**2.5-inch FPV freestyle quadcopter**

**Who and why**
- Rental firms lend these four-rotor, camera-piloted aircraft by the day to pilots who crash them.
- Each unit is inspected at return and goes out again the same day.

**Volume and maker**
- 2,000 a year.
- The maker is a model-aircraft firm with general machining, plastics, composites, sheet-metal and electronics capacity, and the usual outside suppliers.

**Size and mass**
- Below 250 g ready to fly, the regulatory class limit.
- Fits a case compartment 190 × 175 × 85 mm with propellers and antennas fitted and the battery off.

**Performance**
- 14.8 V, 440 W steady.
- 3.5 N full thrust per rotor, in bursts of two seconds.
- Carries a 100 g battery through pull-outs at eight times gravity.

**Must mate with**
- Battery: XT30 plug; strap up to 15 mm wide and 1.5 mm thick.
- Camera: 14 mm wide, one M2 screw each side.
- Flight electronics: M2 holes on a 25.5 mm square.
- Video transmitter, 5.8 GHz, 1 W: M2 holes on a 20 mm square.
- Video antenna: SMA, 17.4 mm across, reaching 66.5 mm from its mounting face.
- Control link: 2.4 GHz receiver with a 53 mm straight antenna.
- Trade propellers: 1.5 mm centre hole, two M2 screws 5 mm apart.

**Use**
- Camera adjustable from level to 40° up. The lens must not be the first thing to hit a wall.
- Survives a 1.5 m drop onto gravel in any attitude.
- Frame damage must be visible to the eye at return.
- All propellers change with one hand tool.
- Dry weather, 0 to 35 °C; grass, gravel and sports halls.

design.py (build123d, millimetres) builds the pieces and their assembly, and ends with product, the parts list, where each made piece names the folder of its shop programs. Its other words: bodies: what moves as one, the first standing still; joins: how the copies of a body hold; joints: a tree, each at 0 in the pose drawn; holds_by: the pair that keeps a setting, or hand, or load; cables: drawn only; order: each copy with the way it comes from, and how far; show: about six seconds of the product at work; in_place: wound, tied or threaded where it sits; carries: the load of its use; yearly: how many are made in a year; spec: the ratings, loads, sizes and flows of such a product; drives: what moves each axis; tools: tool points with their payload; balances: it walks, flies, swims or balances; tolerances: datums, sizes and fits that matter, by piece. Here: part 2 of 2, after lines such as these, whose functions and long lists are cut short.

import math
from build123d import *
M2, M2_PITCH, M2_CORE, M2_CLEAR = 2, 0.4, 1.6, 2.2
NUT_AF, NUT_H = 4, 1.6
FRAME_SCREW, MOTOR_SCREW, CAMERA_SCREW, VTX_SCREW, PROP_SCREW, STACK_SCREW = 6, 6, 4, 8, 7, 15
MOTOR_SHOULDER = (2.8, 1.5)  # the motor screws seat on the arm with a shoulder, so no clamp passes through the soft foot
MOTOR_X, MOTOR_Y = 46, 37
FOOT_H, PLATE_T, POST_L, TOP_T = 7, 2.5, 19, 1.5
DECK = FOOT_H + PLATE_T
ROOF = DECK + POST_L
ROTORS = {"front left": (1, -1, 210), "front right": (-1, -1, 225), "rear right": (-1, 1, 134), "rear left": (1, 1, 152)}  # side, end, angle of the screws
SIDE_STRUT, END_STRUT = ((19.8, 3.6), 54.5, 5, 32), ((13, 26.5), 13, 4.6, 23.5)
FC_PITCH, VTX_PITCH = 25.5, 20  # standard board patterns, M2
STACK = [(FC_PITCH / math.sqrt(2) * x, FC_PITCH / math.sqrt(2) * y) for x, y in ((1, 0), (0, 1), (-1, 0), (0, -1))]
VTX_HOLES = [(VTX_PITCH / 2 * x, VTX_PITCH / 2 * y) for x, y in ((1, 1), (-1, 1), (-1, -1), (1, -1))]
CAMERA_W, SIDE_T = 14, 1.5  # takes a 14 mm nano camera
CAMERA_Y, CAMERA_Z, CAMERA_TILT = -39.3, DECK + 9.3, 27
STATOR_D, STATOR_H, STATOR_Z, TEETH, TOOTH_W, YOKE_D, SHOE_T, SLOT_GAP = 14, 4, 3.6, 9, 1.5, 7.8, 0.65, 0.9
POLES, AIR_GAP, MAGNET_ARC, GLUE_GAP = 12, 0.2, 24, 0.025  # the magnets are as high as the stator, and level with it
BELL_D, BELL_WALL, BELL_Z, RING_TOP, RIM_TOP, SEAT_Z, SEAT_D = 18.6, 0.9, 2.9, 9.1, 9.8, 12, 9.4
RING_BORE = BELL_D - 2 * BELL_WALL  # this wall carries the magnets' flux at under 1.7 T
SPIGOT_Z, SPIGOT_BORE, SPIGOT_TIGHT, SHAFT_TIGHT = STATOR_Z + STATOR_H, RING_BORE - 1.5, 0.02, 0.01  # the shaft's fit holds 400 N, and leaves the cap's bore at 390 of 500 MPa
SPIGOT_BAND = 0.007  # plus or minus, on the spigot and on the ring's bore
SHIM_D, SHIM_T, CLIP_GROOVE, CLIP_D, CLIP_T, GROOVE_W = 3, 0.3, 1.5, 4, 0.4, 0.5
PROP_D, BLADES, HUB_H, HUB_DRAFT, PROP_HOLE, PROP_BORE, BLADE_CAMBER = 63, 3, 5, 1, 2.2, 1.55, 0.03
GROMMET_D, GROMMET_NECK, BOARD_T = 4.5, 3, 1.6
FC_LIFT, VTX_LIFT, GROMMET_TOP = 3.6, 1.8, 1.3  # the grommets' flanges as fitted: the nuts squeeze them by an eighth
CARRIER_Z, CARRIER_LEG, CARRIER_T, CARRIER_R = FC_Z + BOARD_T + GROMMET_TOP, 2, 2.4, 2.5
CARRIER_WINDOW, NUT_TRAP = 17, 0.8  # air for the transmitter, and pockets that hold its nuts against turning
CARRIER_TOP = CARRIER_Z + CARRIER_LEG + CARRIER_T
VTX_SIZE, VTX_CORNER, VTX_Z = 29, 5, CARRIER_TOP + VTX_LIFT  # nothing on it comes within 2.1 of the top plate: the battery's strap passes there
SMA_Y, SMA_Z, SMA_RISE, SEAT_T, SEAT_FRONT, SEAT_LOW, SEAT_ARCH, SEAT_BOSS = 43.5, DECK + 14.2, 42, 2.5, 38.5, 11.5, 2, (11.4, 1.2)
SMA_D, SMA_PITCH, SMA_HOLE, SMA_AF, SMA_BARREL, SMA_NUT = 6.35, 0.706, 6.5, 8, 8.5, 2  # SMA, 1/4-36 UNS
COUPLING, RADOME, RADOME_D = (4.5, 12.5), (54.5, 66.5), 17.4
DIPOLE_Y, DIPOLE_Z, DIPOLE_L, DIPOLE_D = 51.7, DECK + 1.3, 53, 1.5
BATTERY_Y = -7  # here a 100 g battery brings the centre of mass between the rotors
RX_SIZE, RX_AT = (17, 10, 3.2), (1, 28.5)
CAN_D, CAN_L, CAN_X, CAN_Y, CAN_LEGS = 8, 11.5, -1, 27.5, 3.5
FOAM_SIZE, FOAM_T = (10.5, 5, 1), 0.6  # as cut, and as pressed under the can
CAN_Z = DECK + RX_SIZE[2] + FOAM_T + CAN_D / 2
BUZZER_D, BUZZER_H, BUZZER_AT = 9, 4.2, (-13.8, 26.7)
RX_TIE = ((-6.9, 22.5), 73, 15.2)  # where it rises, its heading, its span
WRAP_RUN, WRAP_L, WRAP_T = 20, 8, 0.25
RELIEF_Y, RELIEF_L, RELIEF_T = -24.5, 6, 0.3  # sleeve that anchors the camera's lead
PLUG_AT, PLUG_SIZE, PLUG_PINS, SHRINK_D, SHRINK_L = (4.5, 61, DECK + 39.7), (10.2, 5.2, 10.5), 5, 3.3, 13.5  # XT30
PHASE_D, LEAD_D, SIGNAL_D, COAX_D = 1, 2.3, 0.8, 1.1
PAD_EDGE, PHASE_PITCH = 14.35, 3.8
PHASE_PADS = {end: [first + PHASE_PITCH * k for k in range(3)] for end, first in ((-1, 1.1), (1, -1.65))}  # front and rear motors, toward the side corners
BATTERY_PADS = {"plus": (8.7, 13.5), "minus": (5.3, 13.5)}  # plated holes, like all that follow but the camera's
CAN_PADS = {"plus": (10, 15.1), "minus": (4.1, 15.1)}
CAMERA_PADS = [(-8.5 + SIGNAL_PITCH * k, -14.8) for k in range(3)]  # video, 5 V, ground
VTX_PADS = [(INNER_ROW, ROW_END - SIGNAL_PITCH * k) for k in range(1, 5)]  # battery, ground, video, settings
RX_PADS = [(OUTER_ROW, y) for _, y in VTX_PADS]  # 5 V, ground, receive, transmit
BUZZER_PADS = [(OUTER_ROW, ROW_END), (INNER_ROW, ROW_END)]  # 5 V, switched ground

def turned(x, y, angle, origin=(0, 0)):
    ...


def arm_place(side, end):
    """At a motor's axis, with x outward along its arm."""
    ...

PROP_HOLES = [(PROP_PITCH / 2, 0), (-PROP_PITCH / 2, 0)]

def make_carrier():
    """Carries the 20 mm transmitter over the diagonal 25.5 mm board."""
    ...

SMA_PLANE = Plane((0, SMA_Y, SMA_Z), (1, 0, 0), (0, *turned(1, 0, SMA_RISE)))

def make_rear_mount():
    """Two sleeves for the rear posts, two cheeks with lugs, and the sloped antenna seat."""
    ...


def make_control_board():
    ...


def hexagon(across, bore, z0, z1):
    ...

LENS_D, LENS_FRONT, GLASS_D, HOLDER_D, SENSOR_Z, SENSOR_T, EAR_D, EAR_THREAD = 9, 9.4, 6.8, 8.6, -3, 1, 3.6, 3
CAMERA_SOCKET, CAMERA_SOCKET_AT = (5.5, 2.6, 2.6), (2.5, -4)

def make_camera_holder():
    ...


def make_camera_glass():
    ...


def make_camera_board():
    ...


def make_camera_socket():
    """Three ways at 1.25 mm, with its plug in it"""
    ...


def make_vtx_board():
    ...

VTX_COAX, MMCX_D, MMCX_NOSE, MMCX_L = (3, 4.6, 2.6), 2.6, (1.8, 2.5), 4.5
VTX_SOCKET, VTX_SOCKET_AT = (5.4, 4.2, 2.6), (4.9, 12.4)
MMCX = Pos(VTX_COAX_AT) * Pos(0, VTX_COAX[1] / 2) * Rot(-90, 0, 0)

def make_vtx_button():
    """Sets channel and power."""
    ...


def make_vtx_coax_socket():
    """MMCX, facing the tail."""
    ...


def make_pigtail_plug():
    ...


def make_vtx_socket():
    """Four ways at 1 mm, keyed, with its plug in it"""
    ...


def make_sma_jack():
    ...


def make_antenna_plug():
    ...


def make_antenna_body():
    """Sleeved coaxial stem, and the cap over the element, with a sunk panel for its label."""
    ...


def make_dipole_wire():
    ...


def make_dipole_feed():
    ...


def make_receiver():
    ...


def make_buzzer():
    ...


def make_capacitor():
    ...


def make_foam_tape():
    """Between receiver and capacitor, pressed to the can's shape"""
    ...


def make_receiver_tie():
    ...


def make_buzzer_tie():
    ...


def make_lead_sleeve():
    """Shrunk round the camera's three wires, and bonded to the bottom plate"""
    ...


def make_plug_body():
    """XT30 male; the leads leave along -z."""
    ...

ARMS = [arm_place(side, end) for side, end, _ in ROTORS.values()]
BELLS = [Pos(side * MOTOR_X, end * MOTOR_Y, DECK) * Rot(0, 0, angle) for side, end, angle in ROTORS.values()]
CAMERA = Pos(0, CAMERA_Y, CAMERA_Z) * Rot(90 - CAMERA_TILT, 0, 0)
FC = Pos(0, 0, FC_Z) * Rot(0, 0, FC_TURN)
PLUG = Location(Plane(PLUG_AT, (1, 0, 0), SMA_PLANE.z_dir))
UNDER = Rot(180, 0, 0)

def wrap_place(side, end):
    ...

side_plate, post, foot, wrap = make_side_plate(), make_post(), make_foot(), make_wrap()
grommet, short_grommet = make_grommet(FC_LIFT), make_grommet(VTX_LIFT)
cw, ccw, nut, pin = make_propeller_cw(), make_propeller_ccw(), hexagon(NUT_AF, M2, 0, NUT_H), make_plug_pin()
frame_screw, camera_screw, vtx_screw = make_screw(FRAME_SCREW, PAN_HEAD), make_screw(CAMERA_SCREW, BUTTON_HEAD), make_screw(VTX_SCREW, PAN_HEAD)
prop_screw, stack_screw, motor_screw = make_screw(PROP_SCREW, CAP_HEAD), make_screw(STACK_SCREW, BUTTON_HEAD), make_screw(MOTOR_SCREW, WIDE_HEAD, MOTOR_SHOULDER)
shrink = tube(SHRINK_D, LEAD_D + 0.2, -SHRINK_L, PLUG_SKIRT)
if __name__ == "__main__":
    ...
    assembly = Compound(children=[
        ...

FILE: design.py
        *[at * Pos(0, 0, SEAT_Z) * ccw for at in BELLS[1::2]],  # Propeller CCW
        *[at * Pos(x, y, SEAT_Z + HUB_H) * prop_screw for at in BELLS for x, y in PROP_HOLES],  # Propeller screw
        *[wrap_place(side, end) * wrap for side, end, _ in ROTORS.values()],  # Wire wrap
        *[Pos(x, y, FOOT_H) * UNDER * stack_screw for x, y in STACK],  # Stack screw
        *[Pos(x, y, DECK) * grommet for x, y in STACK],  # Grommet
        *[Pos(x, y, CARRIER_TOP) * short_grommet for x, y in VTX_HOLES],  # Short grommet
        FC * make_control_board(),  # Control board-1
        Pos(0, 0, CARRIER_Z) * make_carrier(),  # Carrier-1
        *[Pos(x, y, CARRIER_TOP) * nut for x, y in STACK],  # Nut
        *[Pos(0, 0, CARRIER_Z + CARRIER_LEG + NUT_TRAP - NUT_H) * place * nut for place in PolarLocations(VTX_PITCH / math.sqrt(2), 4, 45)],  # Nut
        *[Pos(x, y, VTX_Z + BOARD_T + GROMMET_TOP) * vtx_screw for x, y in VTX_HOLES],  # Transmitter screw
        Pos(0, 0, VTX_Z) * make_vtx_board(),  # Transmitter-1
        Pos(0, 0, VTX_Z) * make_vtx_button(),  # Transmitter button-1
        Pos(0, 0, VTX_Z) * make_vtx_coax_socket(),  # Transmitter coax socket-1
        Pos(0, 0, VTX_Z) * make_vtx_socket(),  # Transmitter socket-1
        Pos(0, 0, VTX_Z) * MMCX * make_pigtail_plug(),  # Pigtail plug-1
        CAMERA * make_camera_holder(),  # Camera-1
        CAMERA * make_camera_glass(),  # Camera lens-1
        CAMERA * make_camera_board(),  # Camera board-1
        CAMERA * make_camera_socket(),  # Camera socket-1
        *[Pos(side * (CAMERA_W / 2 + SIDE_T), CAMERA_Y, CAMERA_Z) * Rot(0, side * 90, 0) * camera_screw for side in (1, -1)],  # Camera screw
        Pos(0, RELIEF_Y, DECK) * make_lead_sleeve(),  # Camera lead sleeve-1
        Location() * make_rear_mount(),  # Rear mount-1
        Location(SMA_PLANE) * make_sma_jack(),  # SMA jack-1
        Location(SMA_PLANE.offset(SEAT_BOSS[1])) * hexagon(SMA_AF, SMA_D, 0, SMA_NUT),  # SMA nut-1
        Location(SMA_PLANE) * make_antenna_plug(),  # Video antenna plug-1
        Location(SMA_PLANE) * make_antenna_body(),  # Video antenna-1
        Pos(0, DIPOLE_Y, DIPOLE_Z) * make_dipole_wire(),  # T antenna-1
        Pos(0, DIPOLE_Y, DIPOLE_Z) * make_dipole_feed(),  # T antenna feed-1
        Pos(*RX_AT, DECK) * make_receiver(),  # Receiver-1
        Pos(*BUZZER_AT, DECK) * make_buzzer(),  # Buzzer-1
        Pos(CAN_X, CAN_Y, CAN_Z) * Rot(0, 90, 0) * make_capacitor(),  # Capacitor-1
        Pos(CAN_X + FOAM_SIZE[0] / 2, CAN_Y, DECK + RX_SIZE[2]) * make_foam_tape(),  # Foam tape-1
        Pos(*RX_TIE[0]) * Rot(0, 0, RX_TIE[1]) * make_receiver_tie(),  # Receiver tie-1
        Pos(*BUZZER_AT) * Rot(0, 0, 90 - END_STRUT[1]) * make_buzzer_tie(),  # Buzzer tie-1
        PLUG * make_plug_body(),  # Battery plug-1
        *[PLUG * Pos(side * PLUG_PINS / 2, 0, 0) * pin for side in (1, -1)],  # Battery plug pin
        PLUG * Pos(PLUG_PINS / 2, 0, 0) * shrink,  # Red sleeve-1
        PLUG * Pos(-PLUG_PINS / 2, 0, 0) * shrink,  # Black sleeve-1
    ])


def cable(d, finish, *corners, body="frame"):
    """A lead that rounds the corners of a path, touching the middle of each leg; body carries its start."""
    corners = [Vector(p) for p in corners]
    legs = list(zip(corners, corners[1:]))
    points = [corners[0], *[(a + b) / 2 for a, b in legs[1:-1]], corners[-1]]
    return {"d": d, "finish": finish, "through": [["frame" if k else body, [round(v, 2) for v in p], [round(v, 3) for v in (b - a).normalized()]] for k, (p, (a, b)) in enumerate(zip(points, legs))]}


def at(place, x, y, z):
    return (place * Pos(x, y, z)).position


def over(x, y, height):
    return x, y, DECK + height


def phase_wire(side, end, k):
    """Wire k of a motor: from the winding, along the side strut under the wrap, up to its pad."""
    lane, arm, lying, soldered = (k - 1) * (PHASE_D + 0.05), arm_place(1, 1), DECK + PHASE_D / 2 + 0.05, BOARD_T + PHASE_D / 2 + 0.2
    on_side = lambda run: Vector(*turned(run, -lane, SIDE_STRUT[1], SIDE_STRUT[0]), lying)
    way = [at(arm, -5.6, -lane, DECK + 2.1), at(arm, -8.5, -lane, lying + 0.7), *[on_side(WRAP_RUN + n * WRAP_L / 2) for n in (2, 1, -1, -2)],
           at(FC, PAD_EDGE + 2.6, -PHASE_PADS[end][k], soldered), at(FC, PAD_EDGE, -PHASE_PADS[end][k], soldered)]
    return cable(PHASE_D, BLACK, *[(side * p.X, end * p.Y, p.Z) for p in way])


def camera_wire(k, finish):
    """From the camera's plug over a loop of slack, through the sleeve on the plate, up to its pad."""
    (x, y), lane, lying = CAMERA_PADS[k], (k - 1) * (SIGNAL_D + 0.05), RELIEF_T + SIGNAL_D / 2 + 0.05
    plug = [at(CAMERA, CAMERA_SOCKET_AT[0] - 1.25 * (k - 1), CAMERA_SOCKET_AT[1], SENSOR_Z - SENSOR_T - CAMERA_SOCKET[2] - out) for out in (0, 5)]
    loop = [over(2.5 - 1.3 * lane, -27.5 - lane, 11), over(-6.5, RELIEF_Y - lane, 11)]
    return cable(SIGNAL_D, finish, *plug, *loop, *[over(along, RELIEF_Y - lane, lying) for along in (-6.5, 0.5, 9 + lane)], *[at(FC, x, y - out, ON_TOP) for out in (6, 0)], body="camera")


def battery_lead(pole, side, finish, *way):
    x, y = BATTERY_PADS[pole]
    return cable(LEAD_D, finish, *[at(FC, x - side * out / 12, y + out, BOARD_T + LEAD_D / 2) for out in (0, 6)], *way, *[at(PLUG, side * PLUG_PINS / 2, 0, z) for z in (-SHRINK_L - 4, -SHRINK_L + 4, -3)])


def out_of(hole, rise, along):
    """The start of a wire that is soldered into a hole of the control board from above, and bent over along the board's x and y."""
    x, y = hole
    return at(FC, x, y, BOARD_T), at(FC, x, y, BOARD_T + rise), at(FC, x + along[0], y + along[1], BOARD_T + rise)


def capacitor_leg(pole, side, finish, *way):
    return cable(SIGNAL_D, finish, *out_of(CAN_PADS[pole], 1.2, (-0.4 * side, 2)), *way, *[(CAN_X - out, CAN_Y, CAN_Z + side * CAN_LEGS / 2) for out in (3.5, 0)])


def transmitter_wire(k, finish):
    """From the control board, round the carrier's edge, to the plug in the transmitter's socket."""
    x, back = VTX_SOCKET_AT[0] + k - 1.5, VTX_SOCKET_AT[1] + VTX_SOCKET[1] / 2
    return cable(SIGNAL_D, finish, *out_of(VTX_PADS[k], 2.4, (6, 0)), *[(x, back + out, VTX_Z + BOARD_T + VTX_SOCKET[2] / 2) for out in (5, 0)])


ON_TOP = BOARD_T + SIGNAL_D / 2 + 0.2
RED, BLACK, YELLOW, WHITE = "#f0343c plastic", "black rubber", "yellow plastic", "white plastic"

# Rails. The battery is sold separately and plugs into the XT30; there is no switch, the radio disarms the motors.
#   Battery, 11.1 to 16.8 V; 4 A in a hover, 30 A steady at most, 50 to 60 A at full throttle, which is over the plug's rating
#     and for two seconds only: XT30 and two 18 AWG leads to the board's pads, 470 uF and a 17 V clamp diode across them.
#     There is no fuse: the board reads current and voltage, cuts the throttle back to 30 A after two seconds, and sounds the buzzer at 3.5 V a cell.
#     It also caps the rotors at 48,000 rpm.
#     It feeds the four bridges (35 A transistors; three 26 AWG wires to each motor, 10 A rated, 15 A peak) and the video transmitter (0.4 A).
#   12 V, 0.1 A, from the board's gate regulator: the twelve gate drivers (11 mA). Pull-downs keep every bridge off until its processor runs.
#   5 V, 2 A, from the board's converter: camera (0.2 A), receiver (0.1 A), buzzer (30 mA, switched by a transistor).
#   3.3 V, 0.3 A, from the board's regulator: flight processor, gyro, overlay chip, the four motor processors.
# Signals. Camera video to the overlay chip and on to the transmitter, with one serial line for its settings; receiver on
#   two serial lines; a coaxial lead to each antenna. The motors have no sensors: each bridge reads its idle phase.
cables = [
    *[phase_wire(side, end, k) for side, end, _ in ROTORS.values() for k in range(3)],
    battery_lead("plus", 1, RED, over(-4.6, 28, 12.8), over(1.6, 33.6, 14.6), over(3.4, 38, 20.5)),
    battery_lead("minus", -1, BLACK, over(-8.8, 26, 11), over(-2.6, 33.4, 14.2), over(0.2, 38, 20.5)),
    capacitor_leg("plus", -1, RED, over(-5, 23.5, 5.6)),
    capacitor_leg("minus", 1, BLACK, over(-12, 19, 6.5), over(-9.5, 25, 7)),
    *[camera_wire(k, finish) for k, finish in enumerate((YELLOW, RED, BLACK))],
    *[transmitter_wire(k, finish) for k, finish in enumerate((RED, BLACK, YELLOW, WHITE))],
    *[cable(SIGNAL_D, finish, *out_of(hole, 1.2, (2.4, 0)), *[(5.4 + k, RX_AT[1] - RX_SIZE[1] / 2 - out, DECK + 2) for out in (3, 0)])
      for k, (finish, hole) in enumerate(zip((RED, BLACK, YELLOW, WHITE), RX_PADS))],
    *[cable(SIGNAL_D, finish, *out_of(hole, 0.8 + 0.6 * k, (2.6 + 1.5 * k, 0)), over(2.6, 22.8, 1.4 + k), over(-7.5, 20, 0.6 + k), over(*turned(BUZZER_D / 2, 0, -50 - 15 * k, BUZZER_AT), 1.2))
      for k, (finish, hole) in enumerate(zip((RED, BLACK), BUZZER_PADS))],
    cable(COAX_D, "grey plastic", *[at(Pos(0, 0, VTX_Z) * MMCX, 0, 0, MMCX_L + out) for out in (0, 2)], over(4, 26.5, 17.5), over(6, 30, 12),
          *[at(Location(SMA_PLANE), 0, 0, -SEAT_T - SMA_NUT - out) for out in (6.5, 2)]),
    cable(COAX_D, BLACK, (0, DIPOLE_Y - 6.5, DIPOLE_Z), (0, 41, DIPOLE_Z), (2.4, 37, DIPOLE_Z), (2.4, RX_AT[1] + RX_SIZE[1] / 2, DIPOLE_Z)),
]


def copies(name, count=1, k=0):
    """The names of the k-th set of count copies."""
    return [f"{name}-{count * k + n + 1}" for n in range(count)]


def made(folder, material, finish):
    return {"folder": folder, "material": material, "finish": finish}


def bought(name, material, finish, grams, **more):
    return {"bought": name, "material": material, "finish": finish, "grams": grams, **more}


def thread(male, start, end, d=M2, pitch=M2_PITCH):
    return {"male": male, "d": d, "pitch": pitch, "from": start, "to": end}


def screw(head, length, locked=True, shoulder=(0, 0)):
    name = f"{head} screw M2 x {length}" + ", shoulder {} x {}".format(*shoulder) * any(shoulder) + ", with a nylon locking patch" * locked
    return bought(name, "steel", "blackened steel", round(0.07 + 0.02 * length, 2), threads=[thread(True, [0, 0, -shoulder[1]], [0, 0, -length])])


def propeller(k):
    return f"Propeller {'CCW' if k % 2 else 'CW'}-{k // 2 + 1}"


def put(names, way=(0, 0, 1), travel=20):
    return {"put": names if isinstance(names, list) else [names], "from": [round(v, 4) for v in way], "travel": travel}


def motor_steps(k):
    n, (outer_low, outer_high), (inner_low, inner_high) = k + 1, copies("Bearing outer ring", 2, k), copies("Bearing inner ring", 2, k)
    return [
        # The shaft goes in with retaining compound, and each magnet between two teeth of the cap. Once the epoxy has cured,
        # the bell is spun on a balancer and trimmed with putty inside its rim, to 0.005 g mm (G6.3 at 48,000 rpm).
        {"group": f"bell {n}", "steps": [{"put": [f"Bell cap-{n}"]}, put(f"Shaft-{n}", DOWN), put(f"Flux ring-{n}", DOWN), put(copies("Magnet", POLES, k), DOWN)]},
        {"group": f"motor {n}", "steps": [
            {"put": [f"Motor base-{n}"]}, put([outer_low, inner_low], DOWN), put([outer_high, inner_high]), put([f"Stator core-{n}", f"Winding-{n}"]),
            put(f"@bell {n}"), put(f"Shim-{n}", DOWN), put(f"Clip-{n}", -Plane(BELLS[k]).x_dir, 10)]},
        put(f"Foot-{n}", Plane(ARMS[k]).x_dir), put(f"@motor {n}"), put(copies("Motor screw", 4, k), DOWN)]


DOWN, MOTORS = (0, 0, -1), range(len(ROTORS))
BLACK_ALUMINIUM = "black anodised"
FRAME, TPU = ("aluminium 7075-T6", BLACK_ALUMINIUM), ("TPU", "#ff7d0a plastic")
STATOR, BEARING = "wound stator of a brushless motor 1404, 9 teeth, 4600 rpm/V, 16.8 V, 15 A peak", "ball bearing MR52ZZ, 2 x 5 x 2.5"
VTX, NANO_CAMERA = "video transmitter 5.8 GHz, 48 channels, 1 W, 7 to 26 V", "nano FPV camera 14 mm, 800 TVL, 5 V"
LOLLIPOP, DIPOLE, XT30 = "video antenna 5.8 GHz, circularly polarised, SMA", "T antenna 2.4 GHz", "XT30 battery plug, male, 30 A"
CAMERA_PARTS, VTX_PARTS = ["Camera-1", "Camera lens-1", "Camera board-1", "Camera socket-1"], ["Transmitter-1", "Transmitter button-1", "Transmitter coax socket-1", "Transmitter socket-1"]
SPIN = {name: 1 if k % 2 else -1 for k, name in enumerate(ROTORS)}

product = {
    "name": "2.5-inch FPV freestyle quadcopter",
    "yearly": 2000,
    "pieces": {
        "Bottom plate": made("bottom_plate", *FRAME),
        "Top plate": made("top_plate", *FRAME),
        "Side plate": made("side_plate", *FRAME),
        "Post": made("post", "aluminium 6061-T6", BLACK_ALUMINIUM),
        "Foot": made("foot", *TPU),
        "Carrier": made("carrier", *TPU),
        "Rear mount": made("rear_mount", *TPU),
        "Motor base": made("motor_base", "aluminium 7075-T6", BLACK_ALUMINIUM),
        "Bell cap": made("bell_cap", "aluminium 7075-T6", BLACK_ALUMINIUM),
        "Flux ring": made("flux_ring", "mild steel S235", "black paint"),
        "Shaft": made("shaft", "stainless steel 420", "stainless steel"),
        "Propeller CW": made("propeller_cw", "PC", "#3c3c3e clear"),
        "Propeller CCW": made("propeller_ccw", "PC", "#3c3c3e clear"),
        "Control board": made("control_board", "FR4", "#12445c plastic"),
        "Stator core": bought(STATOR, "silicon steel", "#4d6b35 paint", 2.1),
        "Winding": bought(STATOR, "copper", "copper", 1.3),
        "Magnet": bought("arc magnet N52H, 3.3 x 4 x 1.2", "neodymium", "nickel", 0.115),
        "Bearing outer ring": bought(BEARING, "bearing steel", "steel", 0.14),
        "Bearing inner ring": bought(BEARING, "bearing steel", "steel", 0.06),
        "Shim": bought("shim washer 2 x 3 x 0.3", "brass", "brass", 0.01),
        "Clip": {"bought": f"DIN6799 {CLIP_GROOVE}"},
        "Frame screw": screw("low pan head cross recess", FRAME_SCREW),
        "Motor screw": screw("button head socket", MOTOR_SCREW, shoulder=MOTOR_SHOULDER),
        "Camera screw": screw("button head socket", CAMERA_SCREW),
        "Transmitter screw": screw("low pan head cross recess", VTX_SCREW, locked=False),
        "Propeller screw": screw("socket cap", PROP_SCREW),
        "Stack screw": screw("button head socket", STACK_SCREW, locked=False),
        "Nut": bought("nylon hexagon nut M2, self-gripping", "PA6", "black plastic", 0.02, threads=[thread(False, [0, 0, 0], [0, 0, NUT_H])]),
        "Grommet": bought("damping grommet M2 for a 3 mm hole, tall", "silicone", "#e0281e rubber", 0.08),
        "Short grommet": bought("damping grommet M2 for a 3 mm hole, short", "silicone", "#e0281e rubber", 0.06),
        "Transmitter": bought(VTX, "FR4", "#22282a plastic", 4.2),
        "Transmitter button": bought(VTX, "PA6", "white plastic", 0.1),
        "Transmitter coax socket": bought(VTX, "brass", "gold", 0.2),
        "Transmitter socket": bought(VTX, "PA6", "white plastic", 0.1),
        "Camera": bought(NANO_CAMERA, "PC", "black plastic", 1.1, threads=[thread(False, [s * CAMERA_W / 2, 0, 0], [s * (CAMERA_W / 2 - EAR_THREAD), 0, 0]) for s in (1, -1)]),
        "Camera lens": bought(NANO_CAMERA, "glass", "#3a3348 plastic", 0.1),
        "Camera board": bought(NANO_CAMERA, "FR4", "#22282a plastic", 0.6),
        "Camera socket": bought(NANO_CAMERA, "PA6", "white plastic", 0.05),
        "Camera lead sleeve": bought("heat-shrink sleeve 3 mm, black, adhesive-lined", "rubber", "black rubber", 0.02),
        "SMA jack": bought("SMA bulkhead jack on a pigtail", "brass", "gold", 2.4, threads=[thread(True, [0, 0, -SEAT_T], [0, 0, SMA_BARREL], SMA_D, SMA_PITCH)]),
        "Pigtail plug": bought("MMCX plug on the antenna's pigtail", "brass", "gold", 0.2),
        "SMA nut": bought("SMA panel nut 1/4-36", "brass", "gold", 0.4, threads=[thread(False, [0, 0, 0], [0, 0, SMA_NUT], SMA_D, SMA_PITCH)]),
        "Video antenna plug": bought(LOLLIPOP, "brass", "gold", 2.2, threads=[thread(False, [0, 0, COUPLING[0]], [0, 0, SMA_BARREL], SMA_D, SMA_PITCH)]),
        "Video antenna": bought(LOLLIPOP, "ABS", "black plastic", 4),
        "T antenna": bought(DIPOLE, "wire in a PVC sleeve", "#d8261c plastic", 0.3, flexible=True),
        "T antenna feed": bought(DIPOLE, "PVC", "black plastic", 0.4),
        "Receiver": bought("nano receiver 2.4 GHz ExpressLRS, 5 V, sleeved", "FR4", "#33383a plastic", 0.8),
        "Buzzer": bought("active buzzer 9 x 4.2, 5 V 30 mA", "PBT", "black plastic", 0.6),
        "Capacitor": bought("electrolytic capacitor 470 uF 25 V, low ESR, 8 x 11.5", "aluminium", "black plastic", 1),
        "Foam tape": bought("double-sided foam tape 1 mm", "foam", "black rubber", 0.02),
        "Receiver tie": bought("cable tie 1.8 x 100, nylon", "PA6", "black plastic", 0.12, flexible=True),
        "Buzzer tie": bought("cable tie 1.8 x 100, nylon", "PA6", "black plastic", 0.1, flexible=True),
        "Wire wrap": bought("cloth tape 8 mm", "fabric", "black fabric", 0.05),
        "Battery plug": bought(XT30, "PA6", "#ffd21e plastic", 0.4),
        "Battery plug pin": bought(XT30, "brass", "gold", 0.3),
        "Red sleeve": bought("heat-shrink sleeve 3 mm, red", "rubber", "#f0343c rubber", 0.06),
        "Black sleeve": bought("heat-shrink sleeve 3 mm, black", "rubber", "black rubber", 0.06),
    },
    "bodies": {
        "frame": ["Bottom plate-1"],
        **{f"{name} rotor": [f"Bell cap-{k + 1}", f"Flux ring-{k + 1}", f"Shaft-{k + 1}", f"Clip-{k + 1}", propeller(k), *copies("Magnet", POLES, k),
                             *copies("Bearing inner ring", 2, k), f"Shim-{k + 1}", *copies("Propeller screw", 2, k)] for k, name in enumerate(ROTORS)},
        "camera": CAMERA_PARTS + copies("Camera screw", 2),
    },
    "joins": [
        *[[ring, f"Motor base-{k + 1}", "press"] for k in MOTORS for ring in copies("Bearing outer ring", 2, k)],
        # a light push fit: with its clip off, the bell is drawn out by hand
        *[[ring, f"Shaft-{k + 1}", "press"] for k in MOTORS for ring in copies("Bearing inner ring", 2, k)],
        *[[f"Stator core-{k + 1}", f"Motor base-{k + 1}", "glue"] for k in MOTORS],
        *[[f"Shaft-{k + 1}", f"Bell cap-{k + 1}", "press"] for k in MOTORS],
        *[[f"Flux ring-{k + 1}", f"Bell cap-{k + 1}", join] for k in MOTORS for join in ("press", "glue")],  # pressed, then also bonded by the magnets' epoxy
        *[[magnet, f"Flux ring-{k + 1}", "glue"] for k in MOTORS for magnet in copies("Magnet", POLES, k)],
        *[[f"Clip-{k + 1}", f"Shaft-{k + 1}", "snap"] for k in MOTORS],
        *[[f"Wire wrap-{k + 1}", "Bottom plate-1", "glue"] for k in MOTORS],
        ["Camera lead sleeve-1", "Bottom plate-1", "glue"], ["Receiver tie-1", "Bottom plate-1", "tie"],
        ["Receiver-1", "Bottom plate-1", "glue"],  # by a film of double-sided tape
        ["Buzzer tie-1", "Bottom plate-1", "tie"], ["Buzzer tie-1", "Buzzer-1", "tie"],
        ["T antenna-1", "Rear mount-1", "snap"], ["Foam tape-1", "Receiver-1", "glue"], ["Foam tape-1", "Capacitor-1", "glue"],
        ["Pigtail plug-1", "Transmitter coax socket-1", "press"],
        ["Red sleeve-1", "Battery plug pin-1", "crimp"], ["Black sleeve-1", "Battery plug pin-2", "crimp"],  # shrunk on with heat
    ],
    "tolerances": {name: {"features": [{"at": [d / 2, 0, (SPIGOT_Z + RING_TOP) / 2], "size": [-SPIGOT_BAND, SPIGOT_BAND]}]}
                   for name, d in (("Bell cap", RING_BORE + SPIGOT_TIGHT), ("Flux ring", RING_BORE))},

    "joints": [
        *[{"name": name, "type": "hinge", "on": "frame", "moves": f"{name} rotor", "at": [side * MOTOR_X, end * MOTOR_Y, DECK + STATOR_Z], "axis": [0, 0, 1]} for name, (side, end, _) in ROTORS.items()],
        # The camera is flown at 0 to 40 degrees up; with its screws slack it tilts until its lens meets a plate.
        {"name": "camera", "type": "hinge", "on": "frame", "moves": "camera", "at": [0, CAMERA_Y, CAMERA_Z], "axis": [-1, 0, 0],
         "range": [-100, 46], "holds_by": ["Camera screw-1", "Side plate-1"]},
    ],
    # 2.08 mN m an ampere, 10 A rated, 15 A peak. On a full battery a propeller takes 30 mN m at 48,000 rpm and pulls 3.5 N; hover takes 0.5 N and 2.3 A.
    "drives": [{"joint": name, "by": [f"Stator core-{k + 1}", f"Magnet-{POLES * k + 1}"], "rated": 0.021, "peak": 0.031, "speed": 288000, "brake": False} for k, name in enumerate(ROTORS)],
    "tools": [{"on": "Top plate-1", "at": [0, BATTERY_Y, ROOF + TOP_T], "payload_kg": 0.1}],  # the battery; its own strap, to 15 wide and 1.5 thick, passes between top plate and transmitter
    "balances": True,
    "cables": cables,
    "order": [
        {"put": ["Bottom plate-1"]},
        *[step for k in MOTORS for step in motor_steps(k)],
        put(copies("Post", 4)), put(copies("Frame screw", 4), DOWN), put(copies("Stack screw", 4), DOWN),
        {"group": "tail", "steps": [{"put": ["Rear mount-1"]}, put("SMA jack-1", -SMA_PLANE.z_dir), put("SMA nut-1", SMA_PLANE.z_dir), put(["T antenna-1", "T antenna feed-1"], DOWN)]},
        put("@tail", travel=25),
        put(["Receiver-1", "Buzzer-1"]), {"put": ["Receiver tie-1", "Buzzer tie-1"], "in_place": "tied"}, put("Foam tape-1"), put("Capacitor-1"),
        {"group": "controller", "steps": [{"put": ["Control board-1"]}, put(copies("Grommet", 4), DOWN)]},
        put("@controller"),
        {"group": "cage", "steps": [{"put": CAMERA_PARTS}, put("Side plate-1", (1, 0, 0)), put("Side plate-2", (-1, 0, 0)), put("Camera screw-1", (1, 0, 0)), put("Camera screw-2", (-1, 0, 0))]},
        put("@cage", travel=25), put("Camera lead sleeve-1"),
        {"group": "battery lead", "steps": [{"put": ["Battery plug-1", *copies("Battery plug pin", 2)]}, put(["Red sleeve-1", "Black sleeve-1"], -SMA_PLANE.z_dir)]},
        put("@battery lead"),  # every lead is now soldered to the board from above, while nothing covers it
        {"put": copies("Wire wrap", 4), "in_place": "wound"},
        {"group": "transmitter", "steps": [{"put": VTX_PARTS}, put(copies("Short grommet", 4), DOWN), put("Carrier-1", DOWN), put(copies("Nut", 4, 1), DOWN), put(copies("Transmitter screw", 4))]},
        put("@transmitter"), put(copies("Nut", 4)), put("Pigtail plug-1", (0, 1, 0), 3),  # the transmitter's lead is plugged in beside it
        put("Top plate-1"), put(copies("Frame screw", 4, 1)),
        put(["Video antenna plug-1", "Video antenna-1"], SMA_PLANE.z_dir),
        put([propeller(k) for k in MOTORS]), put(copies("Propeller screw", 8)),
    ],
    "show": [
        {"move": {"camera": -CAMERA_TILT}, "seconds": 0.8},
        {"move": {"camera": 40 - CAMERA_TILT}, "seconds": 1},
        {"move": {name: 360 * way for name, way in SPIN.items()}, "seconds": 1.2},
        {"move": {name: 3240 * way for name, way in SPIN.items()}, "seconds": 3, "steady": True},
    ],
    "carries": [{"on": ["Top plate-1"], "newtons": 8}],  # the battery in a pull-out at eight times its weight
    "spec": {"grams": 105,
             "volts": 14.8, "watts": 440, "loads": [{"on": propeller(k), "newtons": 3.5, "way": [0, 0, 1], "at": [side * MOTOR_X, end * MOTOR_Y, DECK + SEAT_Z]} for k, (side, end, _) in enumerate(ROTORS.values())]},
}
